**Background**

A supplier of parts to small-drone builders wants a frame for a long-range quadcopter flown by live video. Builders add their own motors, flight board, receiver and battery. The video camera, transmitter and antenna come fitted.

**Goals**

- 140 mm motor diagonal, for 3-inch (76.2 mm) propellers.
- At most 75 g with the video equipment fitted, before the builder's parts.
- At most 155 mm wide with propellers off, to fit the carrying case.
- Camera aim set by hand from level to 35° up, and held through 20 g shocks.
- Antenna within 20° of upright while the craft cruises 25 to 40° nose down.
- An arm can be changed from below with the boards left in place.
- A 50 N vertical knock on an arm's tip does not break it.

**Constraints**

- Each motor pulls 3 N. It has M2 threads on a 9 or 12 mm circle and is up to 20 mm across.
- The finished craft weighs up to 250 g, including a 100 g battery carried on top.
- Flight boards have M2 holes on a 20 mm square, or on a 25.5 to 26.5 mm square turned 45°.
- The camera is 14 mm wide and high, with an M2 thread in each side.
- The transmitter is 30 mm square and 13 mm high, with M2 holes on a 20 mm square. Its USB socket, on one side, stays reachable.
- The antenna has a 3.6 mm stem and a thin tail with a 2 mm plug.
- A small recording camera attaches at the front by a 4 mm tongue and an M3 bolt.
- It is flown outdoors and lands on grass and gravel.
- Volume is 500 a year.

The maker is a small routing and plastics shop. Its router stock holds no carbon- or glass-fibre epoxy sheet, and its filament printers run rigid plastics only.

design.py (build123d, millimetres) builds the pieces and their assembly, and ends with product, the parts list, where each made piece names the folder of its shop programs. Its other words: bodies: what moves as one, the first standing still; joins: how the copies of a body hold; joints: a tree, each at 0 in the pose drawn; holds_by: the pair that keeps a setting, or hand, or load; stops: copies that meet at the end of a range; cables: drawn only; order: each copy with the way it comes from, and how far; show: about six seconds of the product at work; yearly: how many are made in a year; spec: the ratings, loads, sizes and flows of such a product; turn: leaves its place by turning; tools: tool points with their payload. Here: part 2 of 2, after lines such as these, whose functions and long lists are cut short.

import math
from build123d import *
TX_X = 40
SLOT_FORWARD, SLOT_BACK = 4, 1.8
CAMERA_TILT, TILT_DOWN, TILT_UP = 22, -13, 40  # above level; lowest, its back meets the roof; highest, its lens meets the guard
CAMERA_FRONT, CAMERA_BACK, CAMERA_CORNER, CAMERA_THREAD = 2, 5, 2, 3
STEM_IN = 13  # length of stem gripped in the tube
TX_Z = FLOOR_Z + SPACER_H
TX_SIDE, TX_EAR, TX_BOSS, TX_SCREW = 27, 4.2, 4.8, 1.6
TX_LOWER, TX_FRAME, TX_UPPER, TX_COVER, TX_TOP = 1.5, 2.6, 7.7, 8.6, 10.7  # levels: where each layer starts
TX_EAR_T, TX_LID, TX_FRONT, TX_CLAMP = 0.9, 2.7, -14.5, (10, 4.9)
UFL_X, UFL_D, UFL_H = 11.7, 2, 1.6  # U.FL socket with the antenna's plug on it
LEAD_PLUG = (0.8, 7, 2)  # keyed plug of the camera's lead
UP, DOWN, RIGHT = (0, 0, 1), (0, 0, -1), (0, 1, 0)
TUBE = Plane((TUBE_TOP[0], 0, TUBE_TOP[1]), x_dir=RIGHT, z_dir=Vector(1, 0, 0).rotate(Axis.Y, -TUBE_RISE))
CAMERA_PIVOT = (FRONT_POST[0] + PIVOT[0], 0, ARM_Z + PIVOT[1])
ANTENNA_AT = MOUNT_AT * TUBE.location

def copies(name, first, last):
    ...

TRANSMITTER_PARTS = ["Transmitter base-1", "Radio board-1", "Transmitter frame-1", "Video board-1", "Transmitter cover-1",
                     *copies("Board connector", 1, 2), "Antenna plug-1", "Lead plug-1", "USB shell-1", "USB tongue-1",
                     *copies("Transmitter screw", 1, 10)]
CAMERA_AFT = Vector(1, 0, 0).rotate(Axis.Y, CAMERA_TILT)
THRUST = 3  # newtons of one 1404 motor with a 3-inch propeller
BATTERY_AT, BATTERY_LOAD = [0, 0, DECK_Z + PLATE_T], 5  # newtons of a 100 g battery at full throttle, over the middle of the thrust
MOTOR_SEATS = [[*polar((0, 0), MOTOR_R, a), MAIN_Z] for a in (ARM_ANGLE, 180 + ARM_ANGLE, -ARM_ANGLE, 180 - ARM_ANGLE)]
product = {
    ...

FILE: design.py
    "stops": [{"joint": "camera.slide", "at": -SLOT_FORWARD, "between": ["Camera screw-1", "Nose-1"]},
              {"joint": "camera.slide", "at": SLOT_BACK, "between": ["Camera screw-1", "Nose-1"]},
              {"joint": "camera.turn", "at": TILT_DOWN - CAMERA_TILT, "between": ["Camera-1", "Nose-1"]},
              {"joint": "camera.turn", "at": TILT_UP - CAMERA_TILT, "between": ["Camera-1", "Nose-1"]}],
    # The frame is sold without motors, flight board or battery: it has no drives and no supply of its own.
    # Transmitter: 8 W at 7.4 to 26 V, so 1.1 A at most, on solder pads that the builder wires to the flight board.
    # Camera: supply and video over the 1.5 mm coaxial bundle from the transmitter's front.
    # Antenna: 5.8 GHz over its 1.1 mm tail from the U.FL socket at the transmitter's back.
    "cables": [
        {"d": 1.5, "finish": "black rubber", "through": [
            ["camera", Vector(CAMERA_PIVOT) + CAMERA_AFT * CAMERA_BACK, CAMERA_AFT],
            ["frame", [-24, 1.5, 13.5], [1, 0.1, 0.1]], ["frame", [-16.8, -1.2, 14.5], [0.65, -0.75, -0.1]],
            ["frame", [-10, -10.3, 12.4], [0.75, -0.6, -0.15]], ["frame", [-1, -14.3, 12.2], [1, -0.1, 0.1]],
            ["frame", [4.2, -9.7, 13.5], [0, 1, 0.15]], ["frame", [0.8, -4.9, 14], [-0.9, 0.4, 0.05]],
            ["frame", [-8, -2.2, 15.3], [-1, 0.05, 0.3]], ["frame", [-16, -2.4, 18.3], [-1, 0, 0.2]],
            ["frame", [-21, 2.6, 18.5], [0, 1, -0.1]], ["frame", [-16, 7.6, 17], [1, 0, -0.25]],
            ["frame", [-6.9, 5.6, 15], [1, -0.27, -0.05]], ["frame", [10, 1.3, 15], [1, -0.2, 0.05]],
            ["frame", [TX_X + TX_FRONT - LEAD_PLUG[0], 0, TX_Z + TX_CLAMP[1]], [1, 0, 0]]]},
        {"d": 1.1, "finish": "black rubber", "through": [
            ["frame", ANTENNA_AT.position - TUBE.z_dir * STEM_IN, -TUBE.z_dir],
            ["frame", ANTENNA_AT.position - TUBE.z_dir * (STEM_IN + 5.5), -TUBE.z_dir],
            ["frame", [TX_X + TX_SIDE / 2, 0, TX_Z + TX_COVER + UFL_H / 2], [-1, 0, 0]]]}],
    "order": [
        {"put": ["Main plate-1"]},
        {"put": copies("Press nut", 1, 8), "from": UP, "travel": 5},
        # The clamp is built upside down in a nest. Four pins stand through the 20 x 20 holes, which run through both plates and
        # every arm, and a rest under each motor pad has a pin in its shaft hole: each arm drops onto two pins, each plate onto four.
        *({"put": [name], "from": DOWN, "travel": 15} for name in copies("Arm", 1, 4)),
        {"put": ["Lower plate-1"], "from": DOWN, "travel": 15},
        {"put": copies("Arm screw", 1, 8), "from": DOWN, "travel": 12},
        {"put": copies("Long standoff", 1, 2) + copies("Short standoff", 1, 4), "from": UP, "travel": 10},
        {"put": copies("Standoff screw", 1, 6), "from": DOWN, "travel": 10},
        {"put": copies("Stack screw", 1, 4), "from": DOWN, "travel": 25},
        {"put": copies("Spacer", 1, 4), "from": UP, "travel": 22},
        {"put": TRANSMITTER_PARTS, "from": UP, "travel": 22},
        {"put": copies("Stack nut", 1, 4), "from": UP, "travel": 10},
        {"group": "nose", "steps": [
            {"put": ["Nose-1"]},
            {"put": ["Camera-1", "Lens-1"], "path": [[2.3, 0, -1], [0, 0, -25]]},
            {"put": ["Camera screw-1"], "from": [0, -1, 0], "travel": 8},
            {"put": ["Camera screw-2"], "from": RIGHT, "travel": 8}]},
        {"put": ["@nose"], "from": UP, "travel": 30},
        # The antenna goes in tail first, down to its shoulder. The sleeves are wetted with alcohol and pushed on until they drop
        # into the standoffs' waists; the tail is plugged to the transmitter before the deck covers the socket.
        {"group": "antenna", "steps": [
            {"put": ["Antenna mount-1"]},
            {"put": ["Antenna stem-1", "Antenna sleeve-1", "Antenna cap-1"], "from": TUBE.z_dir, "travel": 20}]},
        {"put": ["@antenna"], "from": UP, "travel": 15},
        {"put": ["Deck-1"], "from": UP, "travel": 25},
        {"put": copies("Deck screw", 1, 6), "from": UP, "travel": 10}],
    "show": [{"move": {"camera.turn": TILT_UP - CAMERA_TILT}, "seconds": 1.2}, {"move": {"camera.turn": -CAMERA_TILT}, "seconds": 1.8},
             {"move": {"camera.turn": 0}, "seconds": 1}, {"move": {"camera.slide": -SLOT_FORWARD}, "seconds": 1},
             {"move": {"camera.slide": 0}, "seconds": 1}],
    # It stands on its screw heads, and on a slope rocks 5 degrees back onto its rear arm tips.
    "tools": [{"on": "Deck-1", "at": BATTERY_AT, "payload_kg": 0.1}],  # the battery that the builder straps on
    "spec": {"grams": 73,
             "mates": [["Main plate-1", "holes 20"], ["Lower plate-1", "holes 20"], ["Arm-1", "PCD 9"], ["Arm-1", "PCD 12"]],
             "loads": [{"on": "Deck-1", "newtons": BATTERY_LOAD, "way": DOWN, "at": BATTERY_AT},
                       *({"on": f"Arm-{k}", "newtons": THRUST, "way": UP, "at": seat} for k, seat in enumerate(MOTOR_SEATS, 1))]},
}
